Many people wear one plain watch every day and want it to run without a battery and without being wound. They want the time, the day and the date at a glance, and a quick way to put the date right after a short month. We case and sell such watches. We need an automatic (self-winding) mechanical wristwatch movement with day and date, complete with dial and hands.

The case is settled, so its openings are fixed. To case the movement, our watchmakers must be able to take the stem out and put it back from the rear, removing nothing else. They work on it dial down in an ordinary bench holder. The crown meets sweat and rain; the rest is behind the case's seals.

| Need | Target or limit |
|---|---|
| Volume | 200,000 a year |
| Works cost | €30 or less |
| Case bore | 30.6 mm, total play up to 0.2 mm |
| Dial face to rearmost point | 9.5 mm at most |
| Mass, complete | 28 g at most |
| Running time from full | 38 h at least |
| Winding by wear | a day on the wrist swings a weight through about 700 turns, both senses added; this must replace 24 h of running |
| Beat | 18,000, 21,600 or 28,800 an hour, as timing machines read |
| Rate adjustment | at least 120 s a day either way |
| Knocks | 1 m fall, ISO 1413 |
| Crown | at four o'clock, axis 2.7 mm behind the dial face; seals in a 1.9 mm tube; withstands a 20 N pull |
| Date button | at three o'clock; 2 mm stroke; pushes with up to 20 N |
| Hands | must accept stock hands with 1.5, 0.9 and 0.2 mm holes |

## Design

## What a day's wear has to pay for

A barrel of 72 teeth driving a centre pinion of 10 leaves turns once in 7.2 h. Five turns of mainspring give 36 h, which is short of 38. Six give 43 h, so I design for six.

A day uses 24 / 7.2 = 3.3 barrel turns. With 700 rotor turns to spend, one arbor turn may cost at most 210. I take 180:

- The rotor moves a 108-tooth wheel three teeth a turn, so that wheel turns once in 36.
- Its 9-leaf pinion drives a 45-tooth ratchet wheel, five to one.

## Getting the rotor's swing into the spring

An eccentric under the rotor, 0.2 mm off centre, moves a lever with two sprung arms. One arm pulls the saw-toothed wheel and the other pushes it, so it turns one way whichever way the rotor goes.

At full wind the spring gives an estimated 3.9 N mm. The rotor then needs 3.9 × 9/45 ÷ 3.05 × 0.2 = 0.05 N mm before friction. A stainless half ring of 13.5 mm radius with its plate gives about 0.18 N mm by its weight.

| Choice | Taken | Alternative | Why it loses |
|---|---|---|---|
| Winding sense | both | one | half of 700 turns replaces only 350/180 × 7.2 = 14 h |
| Reversing | one blanked pawl lever | two reversing wheels | more toothed pieces to pay for |
| Rotor place | full width, behind the train | half the radius, among the wheels | moment falls with the cube of radius, to 0.02 N mm: it stalls |
| Rotor weight | stainless steel | tungsten alloy | about twice the moment, but it costs more, against the €30 aim |
| Beat | 18,000 | 28,800 | the same balance at the same swing and quality factor needs 1.6³ = 4 times the power |
| Seconds | fourth arbor through a hollow centre arbor | offset fourth wheel | needs an extra pinion and a spring against flutter |
| Rate setting | regulator | timing screws on the balance | several more turned pieces to fit and adjust |

## Spending the 9.5 mm

From the dial face back, the layers are dial 0.3, calendar 0.95, main plate 3.0, train bridge 1.5, automatic bridge 1.5 and rotor 1.25. That makes 8.5 mm. The rotor's skirt hangs outside the train bridge, which puts weight at the largest radius without another layer.

The plate's flange is 28.4 mm across and a separate ring fills the case bore. In aluminium the ring weighs 1.5 g. Brass would add 3.3 g to an estimated 25 g and break the 28 g limit.

## Train and escapement

Centre to third is 64/8, third to fourth 60/8 and fourth to escape 70/7. The escape wheel therefore turns 600 times an hour, and 15 teeth give 18,000 beats. The motion work is 36/12 × 32/8 = 12.

The balance has pivots of 0.08 mm. Rigid bearings would leave these to take the whole of a fall, so both ends run in bought shock settings. A curved slit in the rotor plate lets the weight flex in a blow.

The regulator moves 12° each way on a 92 mm hairspring. That changes its length by 0.62 mm, or 0.62/92/2 × 86,400 = 290 s a day.

## A stem that lets go from behind

Pulling the crown 0.6 mm slides a clutch into the setting wheel, and a sprung yoke holds both positions. A pin on the setting lever stands 0.16 mm deep behind a shoulder of the stem. Pressing the lever's axle 0.25 mm from the rear, with the rotor swung aside, drops the pin 0.09 mm clear. Coned ends on the stem lead it back through the clutch.

The crown does not wind, because the brief asks only for winding by wear. That saves a second clutch path.

## Day, date and the button

The hour wheel turns a 64-tooth wheel once a day. Its fingers step a 31-tooth date ring and a 14-tooth day star, and sprung jumpers hold both. The button swings a corrector 25°, which takes about 1.4 mm of its stroke. The beak carries the ring past the jumper's crest and the jumper finishes the step.

## Teeth too fine to hob

Our hobbing starts at module 0.3, and every gear here is finer. At 200,000 a year, dies and moulds pay for themselves.

| Pieces | Material | Process and what it asks |
|---|---|---|
| Main plate, train and automatic bridges, balance cock | brass C260, nickel plated | blanked, milled, drilled; rounded pocket corners |
| Centre and pallet bridges, barrel lid | brass C260, nickel plated | blanked, reamed; one thickness |
| Train, minute and date wheels | brass C260 | blanked from 0.2 mm strip; spokes, where cut, 0.45 mm wide |
| Barrel, hour wheel; setting wheel | brass C360; phosphor bronze | turned from toothed rod; barrel teeth stand proud of the drum |
| Train pinions | stainless 420 | leaves moulded, arbors turned, hardened; leaves open at one end |
| Ratchet, saw and escape wheels, levers, click, jumpers | spring steel | blanked from hard strip, the click then bent; flat outlines |
| Balance; its staff | nickel silver; hardened shaft steel | turned; each one's seats cut in one chucking |
| Rotor plate; weight | stainless 301; 316 | blanked; moulded with four rivet studs |
| Crown; stem | stainless 316; 420 | moulded; turned and ground |
| Casing ring | aluminium 6061, anodised | turned from tube |
| Dial, hands, date ring, day disc | brass C260 | blanked |

Bought parts are the 18 jewels (four of them in the shock settings), mainspring, hairspring, rotor bearing, screws, dowels, gasket and bench holder.

## Order of assembly

1. Press jewels and pins into the plate; fit clutch, stem and setting lever.
2. Fit the centre wheel, barrel, centre bridge, remaining train, pallet lever and train bridge, then click and ratchet wheel.
3. Join hairspring, balance and cock on the bench and fit them as one.
4. On the dial side, fit setting work, motion work and calendar.
5. Build bearing, hub and pawl lever into the automatic bridge and screw it down.
6. Fit dial and hands, casing ring, then rotor.

## Check against the brief

| Target | Verdict |
|---|---|
| Works cost €30 | Not costed; stainless rotor weight, blanked and moulded teeth and 18 jewels serve it; all pieces must be priced before release |
| Case bore | Met: ring 30.5 mm, play 0.1 mm of the 0.2 allowed |
| Height 9.5 mm | Met: 8.5 mm |
| Mass 28 g | About 25 g, estimated; to be weighed |
| 38 h | 43 h by the gearing; to be tested |
| 24 h from 700 turns | 600 turns, if the pawls catch three teeth a turn; to be tested |
| Beat | Met: 18,000 |
| Rate adjustment | Met: about 290 s a day either way, against 120 |
| 1 m fall | To be tested |
| Crown position | Met: 30° past three o'clock, axis 1.45 + 1.25 = 2.7 mm behind the dial face |
| Crown seal | Gasket squeezed from 0.34 to 0.27 mm, 20%; leakage to be tested. The crown's 316 suits sweat and rain |
| Crown pull 20 N | Not shown. 84 MPa in the stem's 0.55 mm neck, 98 MPa shear in the pin; but the pin holds one side only, so bending can add 20 × 0.37/0.0163 = 450 MPa in the neck and 20 × 0.27/0.013 = 420 MPa in the hardened pin, which the plate's wall backs. The stem's hardness must be specified to suit; the pin's shallow hold is to be tested |
| Date button | Within 0.5° of three o'clock; about 1.4 mm of 2 mm used. At full travel 20 N puts 20 × 3.4/1.83 = 37 N on the stop dowel, 74 MPa in shear and 37 × 0.21/0.05 = 155 MPa in bending; bending in the corrector's 0.4 mm tab is to be worked out, then the corrector is to be tested |
| Stock hands | Met: seats for 1.5, 0.9 and 0.2 mm |
| Stem out from the rear | Met: 0.25 mm of press less 0.16 mm of hold leaves 0.09 mm, of which the stem's play takes 0.025 |
| Bench holder | Met: the dial rests on the jaws, the hands hang between them |

Weak spots, of which the first and last stay open:

- **Balance swing.** On edge I estimate 240 to 290° fully wound, but only 170 to 210° after 43 h. Timekeeping will suffer late in the reserve. The buyer has yet to say how much error is allowed there; a tight limit needs a mainspring whose pull falls less.
- **Thickness.** Movements of this class can be nearer 6 mm. The stacked layers cost the watch its slimness.
- **Winding moment.** Tungsten would wind more readily in small wrist movements.
- **Setting.** A stopped watch must be shaken to start, and the day is set only by turning the hands.
- **Calendar figures.** The date ring and day disc are only painted so far; their printing is still to be specified, and must be before release, as neither day nor date can be read without it.

design.py (build123d, millimetres) builds the pieces and their assembly, and ends with product, the parts list, where each made piece names the folder of its shop programs. Its other words: bodies: what moves as one, the first standing still; joins: how the copies of a body hold; joints: a tree, each at 0 in the pose drawn; holds_by: the pair that keeps a setting, or hand, or load; stops: copies that meet at the end of a range; loops: pins that close a linkage; couples: gears, screws, belts and cables; followers: pushed along until they touch; plucks: bent aside at the tip; springs: their two ends; order: each copy with the way it comes from, and how far; show: about six seconds of the product at work; along: threaded on before the wire is fixed; pushed: stays until it is moved on; bends: pressed aside as the other moves; in_place: wound, tied or threaded where it sits; yearly: how many are made in a year; spec: the ratings, loads, sizes and flows of such a product. Part 1 of 3:

FILE: design.py
"""Automatic day-date watch movement, 18,000 beats an hour, dial down in a bench holder."""
from math import acos, asin, atan2, cos, degrees, hypot, radians, sin, tan

from build123d import *

O, CUT = (0, 0), Mode.SUBTRACT


def polar(r, angle, start=O):
    return (start[0] + r * cos(radians(angle)), start[1] + r * sin(radians(angle)))


def heading(a, b):
    return degrees(atan2(b[1] - a[1], b[0] - a[0]))


def spot(place, x, y):
    return tuple((place * Pos(x, y)).position)[:2]


# Heights over the main plate's dial face
PLATE_H, LEDGE, FLOOR, FLANGE_H = 3.0, 2.2, 1.2, 0.6
DATE_FLOOR, SHALLOW, DEEP, FORK_FLOOR, CLUTCH_FLOOR = 0.25, 0.3, 0.65, 0.9, 2.6  # recesses on the dial side
BOSS_LOW, CEILING, BRIDGE_TOP, SINK = 3.55, 3.9, 4.5, 0.15
AUTO_LOW, AUTO_HIGH, AUTO_STEP, AUTO_TOP = 5.05, 5.3, 5.6, 6.0
CENTRE_Z, ESCAPE_Z, THIRD_Z, FOURTH_Z, BALANCE_Z = 1.35, 1.7, 2.9, 3.5, 2.85
BARREL_Z, BARREL_H, RATCHET_Z, PAWL_Z, ROTOR_Z, STEM_Z = 1.65, 1.75, 4.55, 5.0, 6.15, 1.45
LEVER_TOP, LEVER_T, YOKE_T, MINUTE_Z, HOUR_Z, HOUR_T, GUARD_Z, DIAL_Z = 0.64, 0.3, 0.4, 0.36, 0.02, 0.25, -0.45, -0.95
WHEEL_T, SMALL_BRIDGE_T, ROTOR_T, RATCHET_T, JUMPER_T, DIAL_T, THIN = 0.2, 0.5, 0.35, 0.35, 0.25, 0.3, 0.15
LOW, HIGH = FLOOR + 0.015, CEILING - 0.015  # shoulders of the arbors: 0.03 of end play
PLAY, TIGHT, SLIP = 0.03, 0.01, 0.05  # off a running shaft, on a pressed one, round a stock pin
SHAKE, FINE, LEAD = 0.01, 0.008, 0.05  # play in a jewel or on a steady pin, grip on the thinnest seats, the chamfer that leads a pivot in
PRELOAD = 0.1  # how far a sprung arm would close if its wheel were gone

# Radii of the frame
PLATE_R, FLANGE_R, RING_R, DIAL_R = 13.8, 14.2, 15.25, 15.0
BRIDGE_R, BEVEL_R, BEVEL_ANGLE, AUTO_R, DISC_R, BEARING_R, RACE_R = 12.7, 11.3, 30, 10.4, 8.6, 4.0, 2.55
RING_NOTCHES = [(90, 2.6), (60.5, 2.7), (146.8, 1.2)]  # angle, width: stem, corrector, dial screw
NOTCH_TOP, RING_TOP, RING_LEDGE = 3.1, 4.8, PLATE_H + 0.05  # the ledge stands proud, so the casing screws clamp it

# Gears: module, teeth, tooth form (thickness, addendum, dedendum in modules)
# The hob starts at module 0.3, so teeth are blanked, moulded or drawn as rod, and the steel ones polished
OGIVE, LEAF, EVEN = (1.45, 1.3, 1.45), (1.1, 0.75, 1.6), (1.3, 1.05, 1.4)
RATCHET, TRANSMISSION_PINION = (0.19, 45, OGIVE), (0.19, 9, LEAF)
BARREL, CENTRE_PINION = (0.164, 72, OGIVE), (0.164, 10, LEAF)  # 7.2 hours a turn
CENTRE_WHEEL, THIRD_PINION = (0.125, 64, OGIVE), (0.125, 8, LEAF)
THIRD_WHEEL, FOURTH_PINION = (9 / 68, 60, OGIVE), (9 / 68, 8, LEAF)  # 60 turns an hour
FOURTH_WHEEL, ESCAPE_PINION = (0.115, 70, OGIVE), (0.115, 7, LEAF)  # 600 x 15 x 2 beats
CANNON, MINUTE_WHEEL = (0.125, 12, EVEN), (0.125, 36, EVEN)
MINUTE_PINION, HOUR_WHEEL, DATE_WHEEL = (0.15, 8, EVEN), (0.15, 32, EVEN), (0.15, 64, EVEN)
SETTING_WHEEL = (0.125, 20, (1.3, 1.05, 2.0))  # deep gaps, as the clutch overruns at the detent
SAW_TEETH, SAW_R, SAW_DEPTH, THROW = 108, 3.15, 0.12, 0.2  # three teeth a rotor turn: 180 turns wind one turn
ESCAPE_TEETH, DATE_TEETH, DAY_TEETH = 15, 31, 14


def apart(a, b):
    return a[0] * (a[1] + b[1]) / 2


def tip(wheel):
    return wheel[0] * (wheel[1] / 2 + wheel[2][1])


# Axes of the wheels
BARREL_AT, SAW_REACH = polar(apart(BARREL, CENTRE_PINION), 27), 7.55
SAW_AT = polar(SAW_REACH, heading(O, BARREL_AT) + degrees(acos(
    (SAW_REACH**2 + hypot(*BARREL_AT)**2 - apart(RATCHET, TRANSMISSION_PINION)**2) / (2 * SAW_REACH * hypot(*BARREL_AT)))))
THIRD_AT = polar(apart(CENTRE_WHEEL, THIRD_PINION), 157)
ESCAPE_AT = polar(apart(FOURTH_WHEEL, ESCAPE_PINION), 225)
MINUTE_AT = polar(apart(CANNON, MINUTE_WHEEL), 90)
SETTING_AT = polar(apart(MINUTE_WHEEL, SETTING_WHEEL), 90, MINUTE_AT)
DATE_AT = polar(apart(HOUR_WHEEL, DATE_WHEEL), 197)
PIVOT, CENTRE_PIVOT, SEAT, WIDE_SEAT, SECONDS_BORE = 0.22, 0.8, 0.6, 1.0, 0.4
JEWEL_D, CENTRE_JEWEL_D, JEWEL_H, SHOCK_D, SHOCK_H, SHOCK_DEPTH = 1.0, 1.4, 0.3, 2.2, 1.1, 0.35
STAFF_PIVOT, PIVOT_L, CONE_D, CONE_L = 0.08, 0.185, 0.3, 0.2  # the balance's pivots: a dome, a cylinder and a cone
PIN, POST, LEVER_PIN, CURB_PIN, AXLE, FOOT, MINUTE_PIVOT = 0.6, 0.8, 0.5, 0.45, 0.7, 0.9, 0.5

# Straight-line lever escapement
LINE, PALLET_REACH, FORK_REACH, BANKING, IMPULSE_R = -58, 3.3, 3.1, 7.5, 0.7
ESCAPE_R, CORNER_R, STONE_W, STONE_L, DRAW = 2.7, 2.62, 0.35, 0.9, 12
PALLET_AT = polar(PALLET_REACH, LINE, ESCAPE_AT)
BALANCE_AT = polar(FORK_REACH, LINE, PALLET_AT)
PALLET = Pos(*PALLET_AT) * Rot(Z=LINE)
STONES = [Pos(*polar(r, a + 3.5, (-PALLET_REACH, 0))) * Rot(Z=a - DRAW) for r, a in ((2.73, 30), (2.72, -30))]
SHANK_W, BANK_X = 0.3, 1.3
GUARD_D, GUARD_X, GUARD_TIP, GUARD_BEND, GUARD_POINT = 0.2, 1.85, 2.67, 0.2, 0.08  # 0.04 off the safety roller
ROLLER_SEAT, ROLLER_JEWEL, CRESCENT = 0.4, 0.35, (0.7, 0.72)  # the crescent's diameter and its place
BANK_Y = BANK_X * tan(radians(BANKING)) + (SHANK_W + PIN) / 2 / cos(radians(BANKING))
BANKING_PINS = [spot(PALLET, BANK_X, y) for y in (BANK_Y, -BANK_Y)]
PALLET_SCREW = spot(PALLET, -1.3, -3.6)
BALANCE_R, HAIR_T, HAIR_H, HAIR_Z, STUD_R = 4.3, 0.022, 0.11, 3.45, 2.95  # 2.5 Hz with 92 mm of spring
BALANCE_H, BALANCE_IN_D, SPOKE_T = 0.4, 7.55, 0.25
CURB_WAY, CURB_SEAT, REGULATOR_SWING = -80, 0.2, 12
SLIT_WAY, SLIT_W = 180 + CURB_WAY / 2, 0.3
COCK_SCREW = polar(10.7, 236)
COCK_WAY = heading(BALANCE_AT, COCK_SCREW)
COCK_PINS = [polar(1.55, COCK_WAY + a, COCK_SCREW) for a in (-60, 110)]
STUD_AT = polar(STUD_R, COCK_WAY, BALANCE_AT)
STUD, STUD_BOSS, STUD_SCREW_Z, STUD_FACE = Pos(*STUD_AT) * Rot(Z=COCK_WAY), 3.7, 4.1, 0.95
CURBS = [polar(STUD_R + side * (CURB_PIN / 2 + HAIR_T), CURB_WAY) for side in (-1, 1)]  # they face each other across the spring

# Screws (thread, pitch, length, head diameter, head height) and where they stand
BRIDGE_SCREW, CASING_SCREW = (1.0, 0.25, 2.2, 1.7, 0.45), (1.0, 0.25, 1.6, 2.1, 0.4)
AUTO_SCREW, RATCHET_SCREW = (0.7, 0.175, 1.6, 1.3, 0.35), (0.7, 0.175, 1.1, 2.0, 0.4)
ROTOR_SCREW, SMALL_SCREW = (0.8, 0.2, 1.3, 2.35, 0.35), (0.8, 0.2, 1.5, 1.3, 0.22)
BEARING_SCREW, CLICK_SCREW, DIAL_SCREW = (0.6, 0.15, 0.8, 1.0, 0.18), (0.6, 0.15, 1.0, 1.0, 0.3), (0.6, 0.15, 1.4, 0.9, 0.9)
STUD_SCREW, GUARD_SCREW = (0.4, 0.1, 0.7, 0.6, 0.3), (0.8, 0.2, 1.4, 1.15, 0.175)  # the second is countersunk
BRIDGE_SCREWS = [polar(10.6, 114.4), polar(10.6, 164.3), polar(10.6, -24)]
SCREW_SINK, SINK_RIM = 2.0, 2.3
BRIDGE_PINS = [polar(10.5, 190), polar(8.6, -27)]
AUTO_SCREWS = [polar(9.5, 132), polar(9.5, -5.8), polar(9.5, 205)]
AUTO_PIN, AUTO_POST, AUTO_SEAT, POST_CHAMFER = polar(7.85, 108.3), polar(9.55, 103), 5.2, 0.1
OIL_HOLE, OIL_RIM = polar(6, 113.8), 0.7
BEARING_SCREWS, BEARING_SEAT = [polar(3.3, a) for a in (0, 120, 240)], 5.7
CENTRE_SCREW, CENTRE_PINS = polar(7.2, 112), [polar(5.3, 112), polar(5.3, -60)]  # a pin on either side of the jewel
GUARD_SCREWS = [polar(8, a) for a in (23, 150, 250)]
CASING_SCREWS = [polar(13, a) for a in (129, 309)]
FEET = [Rot(Z=a) * Pos(13, 0) for a in (136.6, 316.6)]
DIAL_SCREW_Z, DIAL_SCREW_FACE = 2.2, 1.4
CLICK, CLICK_X, CLICK_T, CLICK_BEND, CLICK_EYE = Rot(Z=28.5), 9.3, 0.12, 0.5, (10.4, -6.1)
CLICK_TOOTH, CLICK_FOOT = 3.1, (-7.4, -5.4)

# Rotor
ROTOR_POSE, ROTOR_R, WEIGHT_FLAT_R, WEIGHT_IN_R, ROTOR_PLATE_R, ROTOR_EDGE = -6.7, 13.5, 10.8, 9.2, 10.7, -0.35
RIVETS, RIVET_D, RIVET_HEAD = [polar(9.85, a) for a in (195, 245, 295, 345)], 0.5, (0.85, 0.12)
SKIRT_R, SKIRT_LOW, WEIGHT_LOW, WEIGHT_EDGE, WEIGHT_TOP = 13.05, 3.7, 4.7, 6.5, 7.25  # 0.18 N mm by its weight
HUB_D, HUB_KEY, ECCENTRIC_D, RETAINER_SEAT, RETAINER_D, RETAINER_H = 2.4, (2.0, 1.5), 1.8, 1.7, 2.7, 0.4
ECCENTRIC_AT = polar(THROW, heading(O, SAW_AT) + 90)
PAWL_WAY, PAWL_REACH = heading(ECCENTRIC_AT, SAW_AT), hypot(SAW_REACH, THROW)
PAWL_TIP = 180 - 39.5 * 180 / SAW_TEETH  # the tips lie where the arms are tangent, half a tooth out of step
PAWL_W, PAWL_LOW = 0.2, PAWL_Z + (WHEEL_T - THIN) / 2

# Barrel
DRUM_R, DRUM_IN_R, LID_R, ARBOR_R, SQUARE = 5.55, 5.2, 5.3, 1.3, 1.3
BARREL_TEETH_H, BARREL_FLOOR, ARBOR_THREAD = 0.4, 0.25, 3.45
ARBOR_PIVOTS, ARBOR_JOURNALS = (1.0, 1.8), (1.6, 2.0)  # lower, upper
SPRING_T, SPRING_H, SPRING_Z = 0.09, 1.2, 1.95  # 3.9 N mm wound, 2.6 after six turns or 43 hours

# Setting work; the stem has the standard 0.9 x 0.225 thread
STEM_D, STEM_PITCH, STEM_PIVOT, STEM_SQUARE, PULL = 0.9, 0.225, 0.45, 0.6, 0.6
STEM_START, SQUARE_END, NECK_START, STEM_END, CLUTCH_Y, CLUTCH_L, CLUTCH_D = 6.25, 9.85, 14.0, 15.7, 8.2, 1.6, 2.2
CLUTCH_SLOT, CLUTCH_GROOVE, CROWN_GROOVE = (7.2, 10.1), (0.7, 1.3), (2.0, 3.35)
STEM_CONES = [(0.16, STEM_START, 0.15), (0.62, CLUTCH_SLOT[0], 0.35)]  # of pilot and square: small diameter, start, length
CLUTCH_TEETH, CLUTCH_TOOTH, CLUTCH_POINT, CLUTCH_MOUTH = 15, 0.14, 0.2, 0.25  # they stand 0.27 deep in the setting wheel
CLUTCH_TEETH_L, CROWN_HOLLOW, CROWN_THREAD, AXLE_SINK, RELEASE = 0.45, 4.8, 1.75, 4.1, 0.25
LEVER_AT, YOKE_AT = (-1.5, 11.0), (-7.6, 7.7)
LEVER_FINGER, LEVER_NOSE = (1.47, -PULL / 2), (-0.9, -1.6)  # from the axle
LEVER_SWING = -2 * heading(O, LEVER_FINGER)
HAIRPIN_T, HAIRPIN_H, HAIRPIN_R, HAIRPIN_L = 0.4, 0.6, 0.7, 5.5  # 1.1 N at rest, 2.6 N at full stroke
LIFTER_D, LIFTER_WIRE, LIFTER_TOP = 1.3, 0.2, 2.75
YOKE_SPRING, CORRECTOR_SPRING = Pos(-7.68, 5.755) * Rot(Z=15), Pos(9.86, 2.65) * Rot(Z=90)

DATE_TIP_R, DATE_ROOT_R, DATE_R, DATE_POSE = 9.2, 10.2, 12.3, 37.2
JUMPER_WAY, JUMPER_ARC, JUMPER_ARM, JUMPER_RELIEF = DATE_POSE - 8.5 * 360 / DATE_TEETH, 66, (8.65, 8.95), 0.05
RELIEF_WAY, RELIEF_ZONE = JUMPER_WAY + 29, [(6.7, -6.2), (11, 5.9)]  # where the jumper is ground thinner on both faces
STAR_R, STAR_ROOT_R, STAR_T, STAR_Z, RIVET_SEAT, FINGER_T, FINGER_CUT = 5.9, 5.0, 0.3, -0.56, 1.6, 0.2, 2.5
SNAP_GROOVE = (1.6, -0.9, -0.5)  # in the hour wheel's pipe
STAR_POSE = heading(O, DATE_AT) - 5  # a tooth waits in the finger's way
CORRECTOR_AT, CORRECTOR_STOP = polar(13.1, 45.6), polar(12.15, 52.7)
BEAK_R, BEAK_WAY, BEAK_FRONT, BEAK_H = 4.15, 236.5, 222, 0.43  # about the corrector's post
CORRECTOR_SWING, TAB, TAB_R, TAB_W, TAB_H = 25, Rot(Z=RING_NOTCHES[1][0]), 14.6, 1.3, 1.25
HOUR_SEAT, MINUTE_SEAT, SECONDS_SEAT, PIPE_D, CANNON_D, CANNON_BORE = 1.5, 0.9, 0.2, 1.9, 1.15, 0.75
FORK_Z, FORK_SEAT, FORK_GAP, FORK_W, FORK_L = 0.68, 0.68, 0.6, 0.45, 1.4
HOUR_COLLAR, MINUTE_COLLAR, RIM = 0.25, 0.15, (2.0, 0.12)
SECONDS_Z, SECONDS_END, SECONDS_PIPE, SECONDS_RIM = -2.4, -1.65, 0.4, (0.7, 0.05)
THREE_OCLOCK, MARK_R, MARK_W, MARK_DEPTH = 60, (11.0, 13.2), 1.0, 0.1
MARKS = [[polar(r, THREE_OCLOCK + 30 * hour) for r in MARK_R] for hour in range(1, 12)]

# Bench holder
JAW_H, JAW_L, JAW_IN, JAW_LAND, JAW_OUT, JAW_STEP, ROD_D, ROD_Y, ROD_Z = 18.3, 38.2, 10.8, 11.75, 13.8, 1.0, 2.5, 13.3, 9.3
HOLDER = Rot(Z=-1.5)
BASE = JAW_H - JAW_STEP - DIAL_Z + DIAL_T  # the main plate's dial face over the bench

# Stepped shafts: (diameter, from, to)
THIRD_STEPS = [(PIVOT, 0.9, LOW), (0.45, LOW, 1.28), (0.9, 1.75, THIRD_Z), (SEAT + TIGHT, THIRD_Z, 3.2), (0.4, 3.2, HIGH), (PIVOT, HIGH, 4.2)]
FOURTH_STEPS = [(SECONDS_SEAT + FINE, SECONDS_Z, SECONDS_END), (SECONDS_BORE - SLIP, SECONDS_END, 2.76), (0.9, 3.35, FOURTH_Z), (SEAT + TIGHT, FOURTH_Z, 3.75), (0.4, 3.75, HIGH), (PIVOT, HIGH, 4.2)]
ESCAPE_STEPS = [(PIVOT, 0.9, LOW), (0.4, LOW, 1.65), (SEAT + TIGHT, 1.65, 1.875), (0.8, 1.875, 3.25), (0.4, 3.8, HIGH), (PIVOT, HIGH, 4.2)]
CENTRE_STEPS = [(CANNON_BORE - 0.02, -0.7, FORK_FLOOR), (CENTRE_PIVOT, FORK_FLOOR, LOW), (WIDE_SEAT + TIGHT, LOW, 1.55), (CENTRE_PIVOT, 2.185, 2.73)]
SAW_STEPS = [(PIVOT, 4.05, 4.365), (0.6, 4.365, 4.45), (WIDE_SEAT + TIGHT, PAWL_Z, 5.25), (0.6, 5.25, 5.685), (PIVOT, 5.685, AUTO_TOP)]
MINUTE_STEPS = [(MINUTE_PIVOT - PLAY, -JUMPER_T, 0.02), (SEAT + TIGHT, MINUTE_Z, 0.62), (MINUTE_PIVOT - PLAY, 0.62, 1.15)]
CANNON_STEPS = [(MINUTE_SEAT + TIGHT, -2.0, -1.7), (CANNON_D - PLAY, -1.7, SHALLOW), (1.5, FORK_Z, FORK_Z + WHEEL_T)]
CANNON_BORES = [(0.5, -3, 1), (CANNON_BORE, -0.8, 1)]
PALLET_STEPS = [(PIVOT, 0.9, LOW), (0.5 + TIGHT, LOW, 1.9), (0.8, 1.9, 2.185), (PIVOT, 2.185, 2.5)]
STAFF_STEPS = [(ROLLER_SEAT + FINE, 1.25, 2.2), (1.4, 2.2, BALANCE_Z), (WIDE_SEAT + TIGHT, BALANCE_Z, 3.25), (SEAT + TIGHT, 3.25, 3.85)]
ROLLER_STEPS = [(1.04, 1.4, 1.6), (0.66, 1.6, 2.0), (2.3, 2.0, 2.2)]  # safety roller, neck, impulse table
ARBOR_STEPS = [(ARBOR_PIVOTS[0] - PLAY, 0.5, LOW), (ARBOR_JOURNALS[0] - PLAY, LOW, 1.915), (2 * ARBOR_R, 1.915, 3.185),
               (ARBOR_JOURNALS[1] - PLAY, 3.185, HIGH), (ARBOR_PIVOTS[1] - PLAY, HIGH, RATCHET_Z)]
AXLE_STEPS = [(0.5 + TIGHT, LEVER_TOP - LEVER_T, LEVER_TOP), (AXLE - PLAY, LEVER_TOP, FLOOR + RELEASE), (0.87, FLOOR + RELEASE, LIFTER_TOP),
              (LIFTER_D, LIFTER_TOP, 2.95), (AXLE - PLAY, 2.95, AXLE_SINK + RELEASE)]
PIPE_STEPS = [(HOUR_SEAT + 2 * TIGHT, -1.65, -1.25), (PIPE_D, -1.25, HOUR_Z)]
FOOT_STEPS = [(1.1, DIAL_Z, 0), (FOOT - PLAY, 0, 2.8)]
ECCENTRIC_LOW, ECCENTRIC_TOP = PAWL_LOW - 0.01, PAWL_LOW + THIN + 0.01  # the pawl lever can't tilt off its wheel
HUB_STEPS = [(HUB_D + TIGHT / 2, ECCENTRIC_TOP, 5.9), (3.2, 5.9, ROTOR_Z)]
ECCENTRIC_STEPS = [(RETAINER_SEAT + 2 * TIGHT, ECCENTRIC_LOW - RETAINER_H, ECCENTRIC_LOW), (ECCENTRIC_D - PLAY, ECCENTRIC_LOW, ECCENTRIC_TOP)]
POST_STEPS = [(POST + TIGHT, -1.5, 0), (1.25, 0, 0.2)]  # pressed in onto a feeler, which sets a lever's end play to 0.04
LEVER_PIN_STEPS, CURB_STEPS = [(LEVER_PIN + TIGHT, 0, 0.82)], [(CURB_PIN, -1.15, 0), (CURB_SEAT + TIGHT, 0, 0.25)]
STEM_GROOVE = LEVER_AT[1] + LEVER_FINGER[1]
STEM_STEPS = [(STEM_PIVOT - SLIP, STEM_START, CLUTCH_SLOT[0]), (STEM_D, CLUTCH_SLOT[0], STEM_GROOVE - 0.27), (0.55, STEM_GROOVE - 0.27, STEM_GROOVE + 0.27), (STEM_D, STEM_GROOVE + 0.27, STEM_END)]
RING_PROFILE = [(14.25, DIAL_Z), (RING_R, DIAL_Z), (RING_R, RING_TOP - 0.25), (RING_R - 0.25, RING_TOP), (14.55, RING_TOP), (14.3, PLATE_H + 0.3),
                (14.3, RING_LEDGE), (PLATE_R + 0.05, RING_LEDGE), (PLATE_R + 0.05, FLANGE_H), (14.25, FLANGE_H)]


def reamed(d, *places):
    return [(at, d, None) for at in places]


def tapped(screw, *places):
    return [(at, screw[0], screw[1]) for at in places]


# Through holes: (place, diameter, pitch)
PLATE_HOLES = (
    reamed(JEWEL_D - TIGHT, THIRD_AT, ESCAPE_AT, PALLET_AT) + reamed(CENTRE_JEWEL_D - TIGHT, O) + reamed(SHOCK_D - TIGHT, BALANCE_AT)
    + reamed(ARBOR_PIVOTS[0], BARREL_AT) + reamed(MINUTE_PIVOT, MINUTE_AT) + reamed(AXLE, LEVER_AT)
    + reamed(FOOT, *[spot(f, 0, 0) for f in FEET])
    + reamed(PIN - TIGHT, *BANKING_PINS, *CENTRE_PINS, *BRIDGE_PINS, *COCK_PINS) + reamed(POST, YOKE_AT, CORRECTOR_AT) + reamed(POST - TIGHT, DATE_AT, CORRECTOR_STOP)
    + reamed(1.0, polar(11.15, 128.5))
    + tapped(BRIDGE_SCREW, *BRIDGE_SCREWS, COCK_SCREW) + tapped(CASING_SCREW, *CASING_SCREWS)
    + tapped(SMALL_SCREW, CENTRE_SCREW, PALLET_SCREW) + tapped(GUARD_SCREW, *GUARD_SCREWS) + tapped(CLICK_SCREW, spot(CLICK, *CLICK_EYE)))

BRIDGE_HOLES = (
    reamed(JEWEL_D - TIGHT, O, THIRD_AT, ESCAPE_AT, SAW_AT) + reamed(ARBOR_PIVOTS[1], BARREL_AT) + reamed(AXLE + 0.1, LEVER_AT) + reamed(0.4, (-0.5, 8.8))
    + reamed(1.1, *BRIDGE_SCREWS) + reamed(PIN + SHAKE, *BRIDGE_PINS, AUTO_PIN) + reamed(POST + SLIP, AUTO_POST) + tapped(AUTO_SCREW, *AUTO_SCREWS))
AUTO_HOLES = (
    reamed(JEWEL_D - TIGHT, SAW_AT) + reamed(PIN - TIGHT, AUTO_PIN) + reamed(POST, AUTO_POST) + reamed(0.8, *AUTO_SCREWS) + tapped(BEARING_SCREW, *BEARING_SCREWS)
    + reamed(2.6, BARREL_AT) + reamed(1.1, polar(7.75, 90.7), polar(7.5, 48.3)) + reamed(0.5, OIL_HOLE))  # sight holes
COCK_HOLES = reamed(SHOCK_D - TIGHT, BALANCE_AT) + reamed(PIN + 0.02, STUD_AT) + reamed(PIN + SHAKE, *COCK_PINS) + reamed(1.1, COCK_SCREW)
CENTRE_BRIDGE_HOLES = reamed(CENTRE_JEWEL_D - TIGHT, O) + reamed(PIN + SHAKE, *CENTRE_PINS) + reamed(0.85, CENTRE_SCREW)
PALLET_BRIDGE_HOLES = reamed(JEWEL_D - TIGHT, PALLET_AT) + reamed(PIN + SHAKE, *BANKING_PINS) + reamed(0.85, PALLET_SCREW)


# Features that the pieces share; most change the sketch or part that is being built
def level(z):
    return Plane.XY.offset(z)


def discs(r, *places, mode=Mode.ADD):
    with Locations(*places):
        Circle(r, mode=mode)


def outline(*points, mode=Mode.ADD):
    area = sum(a[0] * b[1] - a[1] * b[0] for a, b in zip(points, points[1:] + points[:1]))
    Polygon(*(points if area > 0 else points[::-1]), align=None, mode=mode)


def link(a, ra, b, rb, mode=Mode.ADD):
    """Two discs and the web between their tangents."""
    way, side = heading(a, b), 90 + degrees(asin((rb - ra) / hypot(b[0] - a[0], b[1] - a[1])))
    with BuildSketch(mode=Mode.PRIVATE) as web:
        with BuildLine():
            ThreePointArc(polar(ra, way + side, a), polar(ra, way + 180, a), polar(ra, way - side, a))
            Line(polar(ra, way - side, a), polar(rb, way - side, b))
            ThreePointArc(polar(rb, way - side, b), polar(rb, way, b), polar(rb, way + side, b))
            Line(polar(rb, way + side, b), polar(ra, way + side, a))
        make_face()
    add(web.sketch, mode=mode)


def band(inner, outer, start, end, centre=O):
    """The sketch of a sector of a ring."""
    with BuildSketch(mode=Mode.PRIVATE) as sector:
        with BuildLine():
            CenterArc(centre, inner, start, end - start)
            CenterArc(centre, outer, start, end - start)
            for a in (start, end):
                Line(polar(inner, a, centre), polar(outer, a, centre))
        make_face()
    return sector.sketch


def star(count, *tooth, mode=Mode.ADD):
    """A tooth of (radius, angle) corners, repeated all round."""
    outline(*[polar(r, a + k * 360 / count) for k in range(count) for r, a in tooth], mode=mode)


def teeth(module, count, form):
    """The sketch of a watch gear: radial flanks and ogive tips, one tooth along x."""
    r, half, pitch = module * count / 2, degrees(form[0] / count), 360 / count
    top, root = r + form[1] * module, r - form[2] * module
    with BuildLine(mode=Mode.PRIVATE) as tooth:
        Polyline(polar(r, half - pitch), polar(root, half - pitch), polar(root, -half), polar(r, -half))
        for side in (-half, half):
            ThreePointArc(polar(r, side), polar(r + 0.55 * (top - r), 0.7 * side), polar(top, 0))
    return Face(Wire([edge.rotate(Axis.Z, k * pitch) for k in range(count) for edge in tooth.edges()]))


def crossings(hub, rim, spoke, corner=0.15):
    with BuildSketch(mode=Mode.PRIVATE) as windows:
        Circle(rim)
        Circle(hub, mode=CUT)
        with PolarLocations(0, 2, angular_range=180):
            Rectangle(3 * rim, spoke, mode=CUT)
        fillet(windows.vertices(), corner)
    add(windows.sketch, mode=CUT)


def rounds(steps, at=O, mode=Mode.ADD):
    for d, start, end in steps:
        with Locations((*at, (start + end) / 2)):
            Cylinder(d / 2, end - start, mode=mode)


def countersink(at, z, d, angle=90, way=1):
    """A cone that is d across at the height z and opens upward, or downward if way is -1."""
    depth = d / 2 / tan(radians(angle / 2))
    with Locations(Pos(*at, z - way * depth / 2) * Rot(X=90 + 90 * way)):
        Cone(d / 2, 0, depth, mode=CUT)


def lead_in(part, size=LEAD):
    """Chamfers both ends of a shaft."""
    ends = part.edges().filter_by(GeomType.CIRCLE).group_by(Axis.Z)
    chamfer([ends[k].sort_by(SortBy.RADIUS)[-1] for k in (0, -1)], size)


def drill(holes):
    for at, d, _ in holes:
        rounds([(d, -1, 7)], at, CUT)


# Frame
def make_main_plate():
    with BuildPart() as plate:
        rounds([(2 * FLANGE_R, 0, FLANGE_H), (2 * PLATE_R, FLANGE_H, PLATE_H)])
        with BuildSketch() as notches:  # at the stem, the corrector and the dial screws
            outline((-4.1, 15), (-1.5, 12.6), (1.5, 12.6), (4.1, 15))
            outline(polar(15, 69), polar(12.2, 67.5), polar(12.4, 60), polar(13.2, 53), polar(15, 48))
            for foot, run in zip(FEET, (55, 20)):
                start = heading(O, spot(foot, -0.3, DIAL_SCREW_FACE))
                add(band(BRIDGE_R, 15, start, start + run))
            fillet([v for v in notches.vertices() if hypot(v.X, v.Y) < 14], 0.52)
        extrude(amount=PLATE_H, mode=CUT)
        with BuildSketch():  # cradles the clutch while the stem is out
            with Locations((0, sum(CLUTCH_SLOT) / 2)):
                RectangleRounded(CLUTCH_D + 2 * SLIP, CLUTCH_SLOT[1] - CLUTCH_SLOT[0], 0.52)
        extrude(amount=CLUTCH_FLOOR, mode=CUT)
        with BuildSketch(level(LEDGE)):
            outline(polar(15, 69), polar(12.2, 67.5), polar(8, 62), polar(9, 3), polar(15, 3), polar(19, 36))
            discs(tip(THIRD_WHEEL) + 0.2, THIRD_AT)
            discs(BALANCE_R + 0.25, BALANCE_AT)
            link(O, 1.6, CENTRE_SCREW, 1.7)  # seats of the centre and pallet bridges
            link(O, 1.6, CENTRE_PINS[1], 1.0)
            link(PALLET_AT, 1.3, PALLET_SCREW, 1.2)
        extrude(amount=PLATE_H, mode=CUT)
        with BuildSketch(level(LEDGE - SINK)):  # the step beside the barrel
            outline((9.5, 12.4), (7.1, 7.2), polar(9, 3), polar(15, 3), polar(19, 36))
            discs(0.65, CORRECTOR_STOP)
        extrude(amount=SINK, mode=CUT)
        with BuildSketch(level(FLOOR)):
            discs(tip(BARREL) + 0.2, BARREL_AT)
            discs(tip(CENTRE_WHEEL) + 0.2, O)  # wheel and lever recesses
            discs(0.9, THIRD_AT)
            discs(ESCAPE_R + 0.2, ESCAPE_AT)
            link(PALLET_AT, 2.7, BALANCE_AT, 1.6)
        extrude(amount=PLATE_H, mode=CUT)
        rounds([(LIFTER_D + 0.1, FLOOR, PLATE_H)], LEVER_AT, CUT)
        rounds([(2 * tip(DATE_WHEEL) + 0.4, 0, DATE_FLOOR)], DATE_AT, CUT)  # date and hour wheels
        rounds([(2 * tip(HOUR_WHEEL) + 0.4, 0, SHALLOW)], mode=CUT)
        rounds([(PULL + LEVER_PIN, 0, FLOOR)], (LEVER_AT[0] + LEVER_FINGER[0], LEVER_AT[1]), CUT)  # its wall stops the setting lever's pin
        rounds([(2 * (FORK_L + FORK_W) + FORK_GAP + 0.4, 0, FORK_FLOOR)], mode=CUT)
        with BuildSketch():  # minute wheel, setting work and corrector
            discs(1.2, DATE_AT)
            discs(tip(MINUTE_WHEEL) + 0.2, MINUTE_AT)
            discs(tip(SETTING_WHEEL) + 0.25, SETTING_AT)
            discs((POST - PLAY) / 2, SETTING_AT, mode=CUT)
            discs(2.4, LEVER_AT)
            link(YOKE_AT, 1.0, (0, 8.6), 1.6)
            link(CORRECTOR_AT, 1.35, spot(TAB, 12.6, 0), 2.9)
            link(CORRECTOR_AT, 1.0, polar(3.6, BEAK_WAY, CORRECTOR_AT), 2.3)
            for spring in (YOKE_SPRING, CORRECTOR_SPRING):
                link(spot(spring, 0, 0), HAIRPIN_R + HAIRPIN_T / 2, spot(spring, HAIRPIN_L, 0), HAIRPIN_R + HAIRPIN_T / 2)
        extrude(amount=DEEP, mode=CUT)
        drill(PLATE_HOLES)
        with BuildSketch(Plane.XZ.offset(-PLATE_R)):
            discs((STEM_D + SLIP) / 2, (0, STEM_Z))
        extrude(amount=PLATE_R - CLUTCH_SLOT[1] + 0.5, mode=CUT)
        with BuildSketch(Plane.XZ.offset(-CLUTCH_SLOT[1])):
            discs(STEM_PIVOT / 2, (0, STEM_Z))
        extrude(amount=CLUTCH_SLOT[1] - STEM_START + 0.2, mode=CUT)
        with Locations(*[foot * Pos(0, 1, DIAL_SCREW_Z) * Rot(X=90) for foot in FEET]):
            Cylinder(DIAL_SCREW[0] / 2, 2, mode=CUT)
    return plate.part


def make_train_bridge():
    with BuildPart() as bridge:
        with BuildSketch(level(PLATE_H)):
            Circle(BRIDGE_R)
            edge = CLICK_X - CLICK_T / 2 - 0.02
            outline((-14, -6.3), (-2, -5.4), (4, -4), (13, -7), spot(CLICK, edge, -10), spot(CLICK, edge, 1), spot(CLICK, 8.9, 2), spot(CLICK, 8.9, 7.3),
                    polar(13.5, 79), (-14, 15), mode=Mode.INTERSECT)
            discs(BALANCE_R + 0.25, BALANCE_AT, mode=CUT)
            discs(1.5, CASING_SCREWS[0], mode=CUT)
            link(polar(11, 128), 0.62, polar(13, 133), 0.62, CUT)
            discs(0.7, spot(FEET[0], 0, 0), mode=CUT)
        extrude(amount=BRIDGE_TOP - PLATE_H)
        with BuildSketch(Plane.XZ):
            outline((BEVEL_R, BRIDGE_TOP), (BEVEL_R, BRIDGE_TOP - SINK), polar(3, -BEVEL_ANGLE, (BEVEL_R, BRIDGE_TOP - SINK)), (15, BRIDGE_TOP))
        revolve(axis=Axis.Z, mode=CUT)
        with BuildSketch(level(PLATE_H)):  # room for the wheels
            discs(DRUM_R + 0.2, BARREL_AT)
            discs(tip(FOURTH_WHEEL) + 0.2, O)
            discs(tip(THIRD_WHEEL) + 0.2, THIRD_AT)
            link(O, 3, ESCAPE_AT, 1.2)
        extrude(amount=CEILING - PLATE_H, mode=CUT)
        rounds([(1.5, BOSS_LOW, CEILING)], AUTO_SCREWS[1])  # more thread over the barrel
        with BuildSketch(level(BRIDGE_TOP)):
            discs(SAW_R + 0.2, SAW_AT)
            discs(3.0, polar(1.5, 62, SAW_AT))
        extrude(amount=-SINK, mode=CUT)
        for at in BRIDGE_SCREWS:
            rounds([(SCREW_SINK, CEILING, BRIDGE_TOP)], at, CUT)
            countersink(at, BRIDGE_TOP, SINK_RIM, 180 - 2 * BEVEL_ANGLE)
        rounds([(1.5, AXLE_SINK, BRIDGE_TOP)], LEVER_AT, CUT)
        drill(BRIDGE_HOLES)
    return bridge.part


def make_automatic_bridge():
    with BuildPart() as bridge:
        with BuildSketch(level(BRIDGE_TOP)) as flange:
            Circle(AUTO_R)
            outline(polar(11, 102.5), polar(9.85, 96), polar(8.2, 99), polar(8.2, 36.5), polar(11, 33), (12, 14), (-3, 14), mode=CUT)
            add(band(DISC_R - 1, 11, 218, 325), mode=CUT)  # lays the regulator open
            Circle(DISC_R)
            fillet([v for v in flange.vertices() if v.Y > DISC_R], 0.4)
        extrude(amount=AUTO_STEP - BRIDGE_TOP)
        rounds([(2 * DISC_R, AUTO_STEP, AUTO_TOP)])
        with BuildSketch(level(BRIDGE_TOP)):  # room for the ratchet wheel and the regulator
            discs(tip(RATCHET) + 0.08, BARREL_AT)
            discs(BALANCE_R + 0.25, BALANCE_AT)
            Circle(4.6)
        extrude(amount=AUTO_LOW - BRIDGE_TOP, mode=CUT)
        with BuildSketch(level(BRIDGE_TOP)):  # room for the pawl lever
            link(O, 2.7, SAW_AT, 3.85)
            discs(0.55, *BEARING_SCREWS, mode=CUT)
        extrude(amount=AUTO_HIGH - BRIDGE_TOP, mode=CUT)
        rounds([(2 * RACE_R + 0.05, BRIDGE_TOP, BEARING_SEAT), (2 * BEARING_R + 0.1, BEARING_SEAT, AUTO_TOP)], mode=CUT)
        for at in AUTO_SCREWS:
            rounds([(1.45, AUTO_SEAT, AUTO_STEP)], at, CUT)
        drill(AUTO_HOLES)
        countersink(OIL_HOLE, AUTO_TOP, OIL_RIM)
    return bridge.part


def make_balance_cock():
    with BuildPart() as cock:
        with BuildSketch(level(PLATE_H)):
            link(BALANCE_AT, 1.7, COCK_SCREW, 2.2)
            way, gap = COCK_WAY + CURB_WAY, REGULATOR_SWING + degrees(asin(CURB_PIN / 2 / hypot(*CURBS[0])))
            add(band(1, 3.6, way - gap - 36, way + gap + 56, BALANCE_AT))
            add(band(2.1, 4, way - gap, way + gap, BALANCE_AT), mode=CUT)  # its two ears stop the regulator
        extrude(amount=BRIDGE_TOP - PLATE_H)
        rounds([(2 * BALANCE_R + 0.5, PLATE_H, CEILING)], BALANCE_AT, CUT)
        rounds([(2.2, STUD_BOSS, CEILING)], STUD_AT)
        with BuildSketch(level(PLATE_H)):  # room for the stud screw's head
            with Locations(STUD * Pos(0, STUD_FACE + 1)):
                RectangleRounded(1.6, 2, 0.4)
        extrude(amount=BRIDGE_TOP - PLATE_H, mode=CUT)
        rounds([(SCREW_SINK, CEILING, BRIDGE_TOP)], COCK_SCREW, CUT)
        drill(COCK_HOLES)
        with Locations(STUD * Pos(0, STUD_FACE / 2, STUD_SCREW_Z) * Rot(X=90)):
            Cylinder(STUD_SCREW[0] / 2, STUD_FACE, mode=CUT)
    return cock.part


def make_centre_bridge():
    with BuildPart() as bridge:
        with BuildSketch():
            link(O, 1.02, CENTRE_SCREW, 1.1)
            link(O, 1.02, CENTRE_PINS[1], 0.8)
        extrude(amount=SMALL_BRIDGE_T)
        drill(CENTRE_BRIDGE_HOLES)
    return bridge.part


def make_pallet_bridge():
    with BuildPart() as bridge:
        with BuildSketch():
            link(PALLET_AT, 1.0, PALLET_SCREW, 1.0)
            with Locations(PALLET * Pos(0.9, 0)):
                RectangleRounded(2.3, 2.7, 0.6)
            discs(ROLLER_STEPS[2][0] / 2 + 0.15, BALANCE_AT, mode=CUT)  # lets the roller pass
        extrude(amount=SMALL_BRIDGE_T)
        drill(PALLET_BRIDGE_HOLES)
    return bridge.part


def make_casing_ring():
    with BuildPart() as ring:
        with BuildSketch(Plane.XZ):
            outline(*RING_PROFILE)
        revolve(axis=Axis.Z)
        with BuildSketch(level(NOTCH_TOP)):
            for angle, width in RING_NOTCHES:
                with Locations(Rot(Z=angle) * Pos(RING_R - 0.5, 0)):
                    Rectangle(4, width)
        extrude(amount=DIAL_Z - NOTCH_TOP, mode=CUT)
    return ring.part


# Self-winding
def make_rotor_plate():
    with BuildPart() as plate:
        with BuildSketch() as web:
            half = [(11, -11), (11, ROTOR_EDGE), (8.15, ROTOR_EDGE), (7.3, -1.15)]
            outline(*half, (0, 1.9), *[(-x, y) for x, y in half[::-1]])
            fillet([v for v in web.vertices() if abs(v.X) < 8], 1.3)
            Circle(ROTOR_PLATE_R, mode=Mode.INTERSECT)
            with BuildSketch(mode=Mode.PRIVATE) as slit:  # lets the weight flex in a blow
                with BuildLine():
                    ThreePointArc((-3.75, -1.5), (0, -2.4), (3.75, -1.5))
                trace(line_width=0.48)
                for side in (-1, 1):
                    link((3.75 * side, -1.5), 0.245, (5.3 * side, -2.08), 0.245)
            add(slit.sketch, mode=CUT)
            add(hub_key(PLAY), mode=CUT)
            discs(RIVET_D / 2 + 0.02, *RIVETS, mode=CUT)
        extrude(amount=ROTOR_T)
    return plate.part


def make_rotor_weight(riveted=True):
    seat, top = ROTOR_Z + ROTOR_T, WEIGHT_TOP
    head_d, head_h = RIVET_HEAD if riveted else (RIVET_D, RIVET_HEAD[1] * (RIVET_HEAD[0] / RIVET_D)**2)
    with BuildPart() as weight:
        with BuildSketch(Plane.XZ):
            outline((WEIGHT_IN_R, seat), (WEIGHT_IN_R, top), (WEIGHT_FLAT_R, top), (ROTOR_R, WEIGHT_EDGE), (ROTOR_R, SKIRT_LOW), (SKIRT_R, SKIRT_LOW),
                    (SKIRT_R, WEIGHT_LOW), (11.5, WEIGHT_LOW), (11.5, 5.1), (ROTOR_PLATE_R + 0.1, 5.45), (ROTOR_PLATE_R + 0.1, seat))
        revolve(axis=Axis.Z)
        split(bisect_by=Plane.XZ.offset(-ROTOR_EDGE))
        for at in RIVETS:
            rounds([(RIVET_D, ROTOR_Z, seat), (head_d, ROTOR_Z - head_h, ROTOR_Z)], at)
    return weight.part


def hub_key(play):
    with BuildSketch(mode=Mode.PRIVATE) as key:
        Circle((HUB_KEY[0] + play) / 2)
        Rectangle(3, HUB_KEY[1] + play, mode=Mode.INTERSECT)
    return key.sketch

def make_rotor_hub():
    with BuildPart() as hub:
        rounds(HUB_STEPS)
        rounds(ECCENTRIC_STEPS, ECCENTRIC_AT)
        with BuildSketch(level(ROTOR_Z)):
            add(hub_key(0), rotation=ROTOR_POSE)
        extrude(amount=ROTOR_T - PLAY)
        drill(tapped(ROTOR_SCREW, O))
    return hub.part


def make_pawl_lever():
    """The eccentric moves it to and fro; one arm pulls the saw teeth, the other pushes them, so the wheel turns one way only."""
    bite, inner, root = SAW_R - SAW_DEPTH - PRELOAD, SAW_R + 0.03, PAWL_REACH * sin(radians(PAWL_TIP))
    outer = inner + PAWL_W
    with BuildPart() as lever:
        with BuildSketch():
            Circle(1.35)
            with Locations(Pos(PAWL_REACH, 0) * Rot(Z=PAWL_TIP)):  # pulls
                outline((bite, 0), (inner, 0), (inner, root), (outer, root), (outer, -0.3), (inner, -0.3))
            with Locations(Pos(PAWL_REACH, 0) * Rot(Z=-PAWL_TIP)):  # pushes
                outline((bite, 0), (outer, 0), (outer, -root), (inner, -root), (inner, -0.3))
            Circle(ECCENTRIC_D / 2, mode=CUT)
        extrude(amount=THIN)
    return lever.part


def washer(outer, bore, thickness):
    with BuildPart() as ring:
        rounds([(outer, 0, thickness)])
        drill(reamed(bore, O))
    return ring.part


def make_pawl_retainer():
    return washer(RETAINER_D, RETAINER_SEAT, RETAINER_H)


def make_transmission_wheel():
    with BuildPart() as wheel:
        with BuildSketch():
            star(SAW_TEETH, (SAW_R - SAW_DEPTH, 0), (SAW_R, 0))
            Circle(WIDE_SEAT / 2, mode=CUT)
        extrude(amount=WHEEL_T)
    return wheel.part


def make_ratchet_wheel():
    with BuildPart() as wheel:
        with BuildSketch():
            add(teeth(*RATCHET))
            Rectangle(SQUARE + PLAY, SQUARE + PLAY, mode=CUT)
        extrude(amount=RATCHET_T)
    return wheel.part


def make_click():
    """A blade on edge with a tooth that stands in the ratchet wheel; its foot is bent out under the screw."""
    bend, back, width = CLICK_BEND + CLICK_T, CLICK_X - CLICK_T / 2, CLICK_FOOT[1] - CLICK_FOOT[0]
    with BuildPart() as click:
        with BuildSketch(Plane.YZ.offset(back)):
            low, high, top = bend + 0.15, RATCHET_Z - PLATE_H - 0.1, RATCHET_Z - PLATE_H + RATCHET_T
            outline((CLICK_FOOT[0], bend), (CLICK_FOOT[1], bend), (CLICK_FOOT[1], low), (6.7, low), (6.7, high), (CLICK_TOOTH + 0.15, high),
                    (CLICK_TOOTH + 0.15, top), (CLICK_TOOTH - 0.15, top), (CLICK_TOOTH - 0.15, high), (CLICK_FOOT[0], high))
        extrude(amount=CLICK_T)
        with BuildSketch(Plane.XZ.offset(-CLICK_FOOT[1])):
            add(band(CLICK_BEND, bend, 180, 270, (back + bend, bend)))
        extrude(amount=width)
        with BuildSketch():
            outline((back + bend, CLICK_FOOT[0]), (CLICK_EYE[0], CLICK_FOOT[0]), (CLICK_EYE[0], CLICK_FOOT[1]), (back + bend, CLICK_FOOT[1]))
            with Locations((CLICK_EYE[0] + 0.2, sum(CLICK_FOOT) / 2)):
                RectangleRounded(1.4, width, 0.45)
        extrude(amount=CLICK_T)
        drill(reamed(CLICK_SCREW[0] + SLIP, CLICK_EYE))
    return click.part


# Barrel and train
def make_barrel():
    with BuildPart() as barrel:
        with BuildSketch():
            add(teeth(*BARREL))
        extrude(amount=BARREL_TEETH_H)
        rounds([(2 * DRUM_R, BARREL_TEETH_H, BARREL_H)])
        rounds([(ARBOR_JOURNALS[0], 0, BARREL_FLOOR), (2 * DRUM_IN_R, BARREL_FLOOR, BARREL_H), (2 * LID_R, BARREL_H - WHEEL_T, BARREL_H)], mode=CUT)
    return barrel.part


def make_barrel_lid():
    return washer(2 * LID_R + 2 * TIGHT, ARBOR_JOURNALS[1], WHEEL_T)


def make_barrel_arbor():
    with BuildPart() as arbor:
        rounds(ARBOR_STEPS)
        with BuildSketch(level(RATCHET_Z)):
            Rectangle(SQUARE, SQUARE)
            Circle((ARBOR_PIVOTS[1] - PLAY) / 2, mode=Mode.INTERSECT)
        extrude(amount=RATCHET_T - PLAY)
        with Locations((ARBOR_R, 0.4, SPRING_Z + SPRING_H / 2)):
            Box(0.24, 0.4, 0.5)  # the hook
        rounds([(RATCHET_SCREW[0], ARBOR_THREAD, 5)], mode=CUT)
    return arbor.part


def spiral(radii, thickness):
    """Half turns of ribbon, anticlockwise from +x, that cross the x axis at the given radii."""
    with BuildSketch(mode=Mode.PRIVATE) as ribbon:
        for k, (a, b) in enumerate(zip(radii, radii[1:])):
            r, centre = (a + b) / 2, ((a - b) / 2 * (-1)**k, 0)
            add(band(r - thickness / 2, r + thickness / 2, 180 * (k % 2), 180 * (k % 2) + 180, centre))
    return ribbon.sketch


def make_mainspring():  # run down against the wall; its last turn is the slipping bridle
    inner, outer = ARBOR_R + SPRING_T / 2, DRUM_IN_R - SPRING_T / 2
    with BuildPart() as spring:
        with BuildSketch():
            add(spiral([inner, inner, 1.8, 2.3, 2.9] + [outer - 0.055 * k for k in range(24, -1, -1)] + [outer], SPRING_T))
        extrude(amount=SPRING_H)
        with Locations((ARBOR_R, 0.45, SPRING_H / 2)):
            Box(0.4, 0.5, 0.6, mode=CUT)  # the eye
    return spring.part


def wheel(gear, bore, thickness=WHEEL_T, crossed=False):
    with BuildPart() as blank:
        with BuildSketch():
            add(teeth(*gear))
            if crossed:
                crossings(1.1, tip(gear) - 0.8, 0.45)
            Circle(bore / 2, mode=CUT)
        extrude(amount=thickness)
    return blank.part


def leaves(steps):
    """A pinion's leaves fill the gap between the steps of its arbor."""
    return next((a[2], b[1]) for a, b in zip(steps, steps[1:]) if b[1] > a[2])


def pinion(gear, steps, bores=(), lead=True):
    with BuildPart() as arbor:
        start, end = leaves(steps)
        with BuildSketch(level(start)):
            add(teeth(*gear))
        extrude(amount=end - start)
        rounds(steps)
        if lead:
            lead_in(arbor)
        rounds(bores, mode=CUT)
    return arbor.part


def shaft(steps, lead=False):
    with BuildPart() as turned:
        rounds(steps)
        if lead:
            lead_in(turned)
    return turned.part


def make_transmission_pinion():
    return pinion(TRANSMISSION_PINION, SAW_STEPS)


def make_centre_wheel():
    return wheel(CENTRE_WHEEL, WIDE_SEAT, crossed=True)


def make_centre_pinion():
    return pinion(CENTRE_PINION, CENTRE_STEPS, [(SECONDS_BORE, -1, 3)])


def make_third_wheel():
    return wheel(THIRD_WHEEL, SEAT, crossed=True)


def make_third_pinion():
    return pinion(THIRD_PINION, THIRD_STEPS)


def make_fourth_wheel():
    return wheel(FOURTH_WHEEL, SEAT, crossed=True)


def make_fourth_pinion():
    return pinion(FOURTH_PINION, FOURTH_STEPS)


# Escapement
def make_escape_pinion():
    return pinion(ESCAPE_PINION, ESCAPE_STEPS)


def make_escape_wheel():
    with BuildPart() as escape:
        with BuildSketch():
            star(ESCAPE_TEETH, (1.95, 8.5), (CORNER_R, 0), (ESCAPE_R, 3), (2.5, 5.5), (1.95, 17))  # club teeth
            crossings(0.7, 1.65, 0.3)
            Circle(SEAT / 2, mode=CUT)
        extrude(amount=THIN)
    return escape.part


def make_pallet_lever():
    with BuildPart() as lever:
        with BuildSketch():
            Circle(0.52)
            half = [(0, SHANK_W / 2), (1.55, SHANK_W / 2), (1.95, 0.5), (2.6, 0.6), (2.66, 0.42), (2.4, 0.2), (2.15, 0.2)]  # shank, horn and slot
            outline(*half, *[(x, -y) for x, y in half[::-1]])
            for stone in STONES:
                link((0.1, 0), 0.3, spot(stone, 0.95, -STONE_W / 2), 0.25)
                with Locations(stone * Pos(0.8, -STONE_W / 2)):
                    RectangleRounded(0.8, STONE_W + 0.54, 0.12)
                with Locations(stone * Pos(STONE_L / 2, -STONE_W / 2)):
                    Rectangle(STONE_L, STONE_W - TIGHT, mode=CUT)
            Circle(0.25, mode=CUT)
            discs((GUARD_D - TIGHT) / 2, (GUARD_X, 0), mode=CUT)
        extrude(amount=WHEEL_T)
    return lever.part


def make_pallet_stone():
    with BuildPart() as stone:
        with BuildSketch():
            outline(O, (-0.125, -STONE_W), (STONE_L, -STONE_W), (STONE_L, 0))
        extrude(amount=0.3)
    return stone.part


def make_guard_pin():  # a pointed wire, pressed into the fork's head and bent forward under its slot
    top = WHEEL_T + GUARD_POINT
    with BuildPart() as dart:
        with BuildLine(Plane.XZ):
            FilletPolyline((GUARD_X, top), (GUARD_X, -GUARD_BEND), (GUARD_TIP, -GUARD_BEND), radius=GUARD_BEND)
        with BuildSketch(level(top)):
            discs(GUARD_D / 2, (GUARD_X, 0))
        sweep()
        chamfer([face.edge() for face in dart.faces().filter_by(GeomType.PLANE)], GUARD_POINT)
    return dart.part


def make_pallet_arbor():
    return shaft(PALLET_STEPS, lead=True)


def make_balance_staff():
    r = STAFF_PIVOT / 2
    with BuildPart() as staff:
        rounds(STAFF_STEPS)
        for shoulder, way in ((STAFF_STEPS[0][1], -1), (STAFF_STEPS[-1][2], 1)):
            with BuildSketch(Plane.XZ):
                end = shoulder + way * (CONE_L + PIVOT_L)
                with BuildLine():
                    Polyline((0, end), (0, shoulder), (CONE_D / 2, shoulder), (r, shoulder + way * CONE_L), (r, end - way * r))
                    TangentArc((r, end - way * r), (0, end), tangent=(0, way))
                make_face()
            revolve(axis=Axis.Z)
    return staff.part


def make_balance_wheel():
    with BuildPart() as balance:
        with BuildSketch():
            Circle(BALANCE_R)
            crossings(1.1, BALANCE_IN_D / 2, 0.4, 0.52)
            Circle(WIDE_SEAT / 2, mode=CUT)
        extrude(amount=BALANCE_H)
        rounds([(BALANCE_IN_D, SPOKE_T, BALANCE_H)], mode=CUT)
    return balance.part


def make_impulse_roller():  # a double roller in one piece, so that the crescent stays in line with the jewel
    with BuildPart() as roller:
        rounds(ROLLER_STEPS)
        rounds([(CRESCENT[0], *ROLLER_STEPS[0][1:])], (-CRESCENT[1], 0), CUT)
        drill(reamed(ROLLER_SEAT, O) + reamed(ROLLER_JEWEL, (-IMPULSE_R, 0)))
    return roller.part


def make_hairspring():
    with BuildPart() as spring:
        with BuildSketch():
            add(spiral([0.59] + [0.9 + 0.085 * k for k in range(17)] + [STUD_R], HAIR_T), rotation=-110)
            add(band(STUD_R - HAIR_T / 2, STUD_R + HAIR_T / 2, -110, 0))
        extrude(amount=HAIR_H)
        rounds([(1.2, -0.15, 0.25)])  # the collet, slit so that it can be turned on the staff to put the balance in beat
        with Locations((0.33, 0.33, 0)):
            Box(0.6, 0.08, 1, rotation=(0, 0, 45), mode=CUT)
        rounds([(PIN, -0.05, 0.95)], (STUD_R, 0))  # the stud
        drill(reamed(SEAT, O))
    return spring.part


def make_regulator():  # its slit ring springs round the shock setting
    with BuildPart() as index:
        with BuildSketch():
            Circle(1.55)
            link(O, 0.5, (4.2, 0), 0.2)
            link(O, 0.5, polar(STUD_R, CURB_WAY), 0.75)
            Circle((SHOCK_D - SLIP) / 2, mode=CUT)
            with Locations(Rot(Z=SLIT_WAY) * Pos(SHOCK_D / 2, 0)):
                Rectangle(2, SLIT_W, mode=CUT)
            discs(CURB_SEAT / 2, *CURBS, mode=CUT)
        extrude(amount=WHEEL_T)
    return index.part


def make_curb_pin():
    return shaft(CURB_STEPS, lead=True)


# Setting work and motion work
def make_stem():
    with BuildPart() as stem:
        rounds(STEM_STEPS)
        with BuildSketch(Plane.XZ):  # pilot and square are coned, to find their way through the clutch
            for (small, start, length), (d, *_) in zip(STEM_CONES, STEM_STEPS):
                outline((small / 2, start), (d / 2, start), (d / 2, start + length))
        revolve(axis=Axis.Z, mode=CUT)
        with BuildSketch(level(CLUTCH_SLOT[0])):
            Circle(1)
            Rectangle(STEM_SQUARE, STEM_SQUARE, mode=CUT)
        extrude(amount=SQUARE_END - CLUTCH_SLOT[0], mode=CUT)
    return stem.part


def make_crown():
    with BuildPart() as crown:
        with BuildSketch(Plane.XZ):
            outline((0, 0), (0.65, 0), (0.75, 0.1), (0.75, 0.5), (0.875, 0.6), (0.875, CROWN_GROOVE[0]), (0.68, CROWN_GROOVE[0]), (0.68, CROWN_GROOVE[1]), (0.875, CROWN_GROOVE[1]), (0.875, CROWN_HOLLOW),
                    (1.4, CROWN_HOLLOW), (1.4, 4.2), (1.83, 4.2), (1.98, 4.35), (1.98, 5.25), (1.65, 5.55), (0, 5.65))
        revolve(axis=Axis.Z)
        with BuildSketch(level(4)):
            with PolarLocations(1.98, 24):
                outline((-0.2, 0), (0.1, -0.22), (0.1, 0.22))  # flutes
        extrude(amount=2, mode=CUT)
        rounds([(STEM_D, 0, CROWN_THREAD)], mode=CUT)
    return crown.part


def make_gasket():  # squeezed 20% in a case tube of 1.9, where it fills 82% of its groove
    with BuildPart() as gasket:
        with BuildSketch(Plane.XZ):
            with Locations((0.85, sum(CROWN_GROOVE) / 2)):
                RectangleRounded(0.34, 0.95, 0.16)
        revolve(axis=Axis.Z)
    return gasket.part
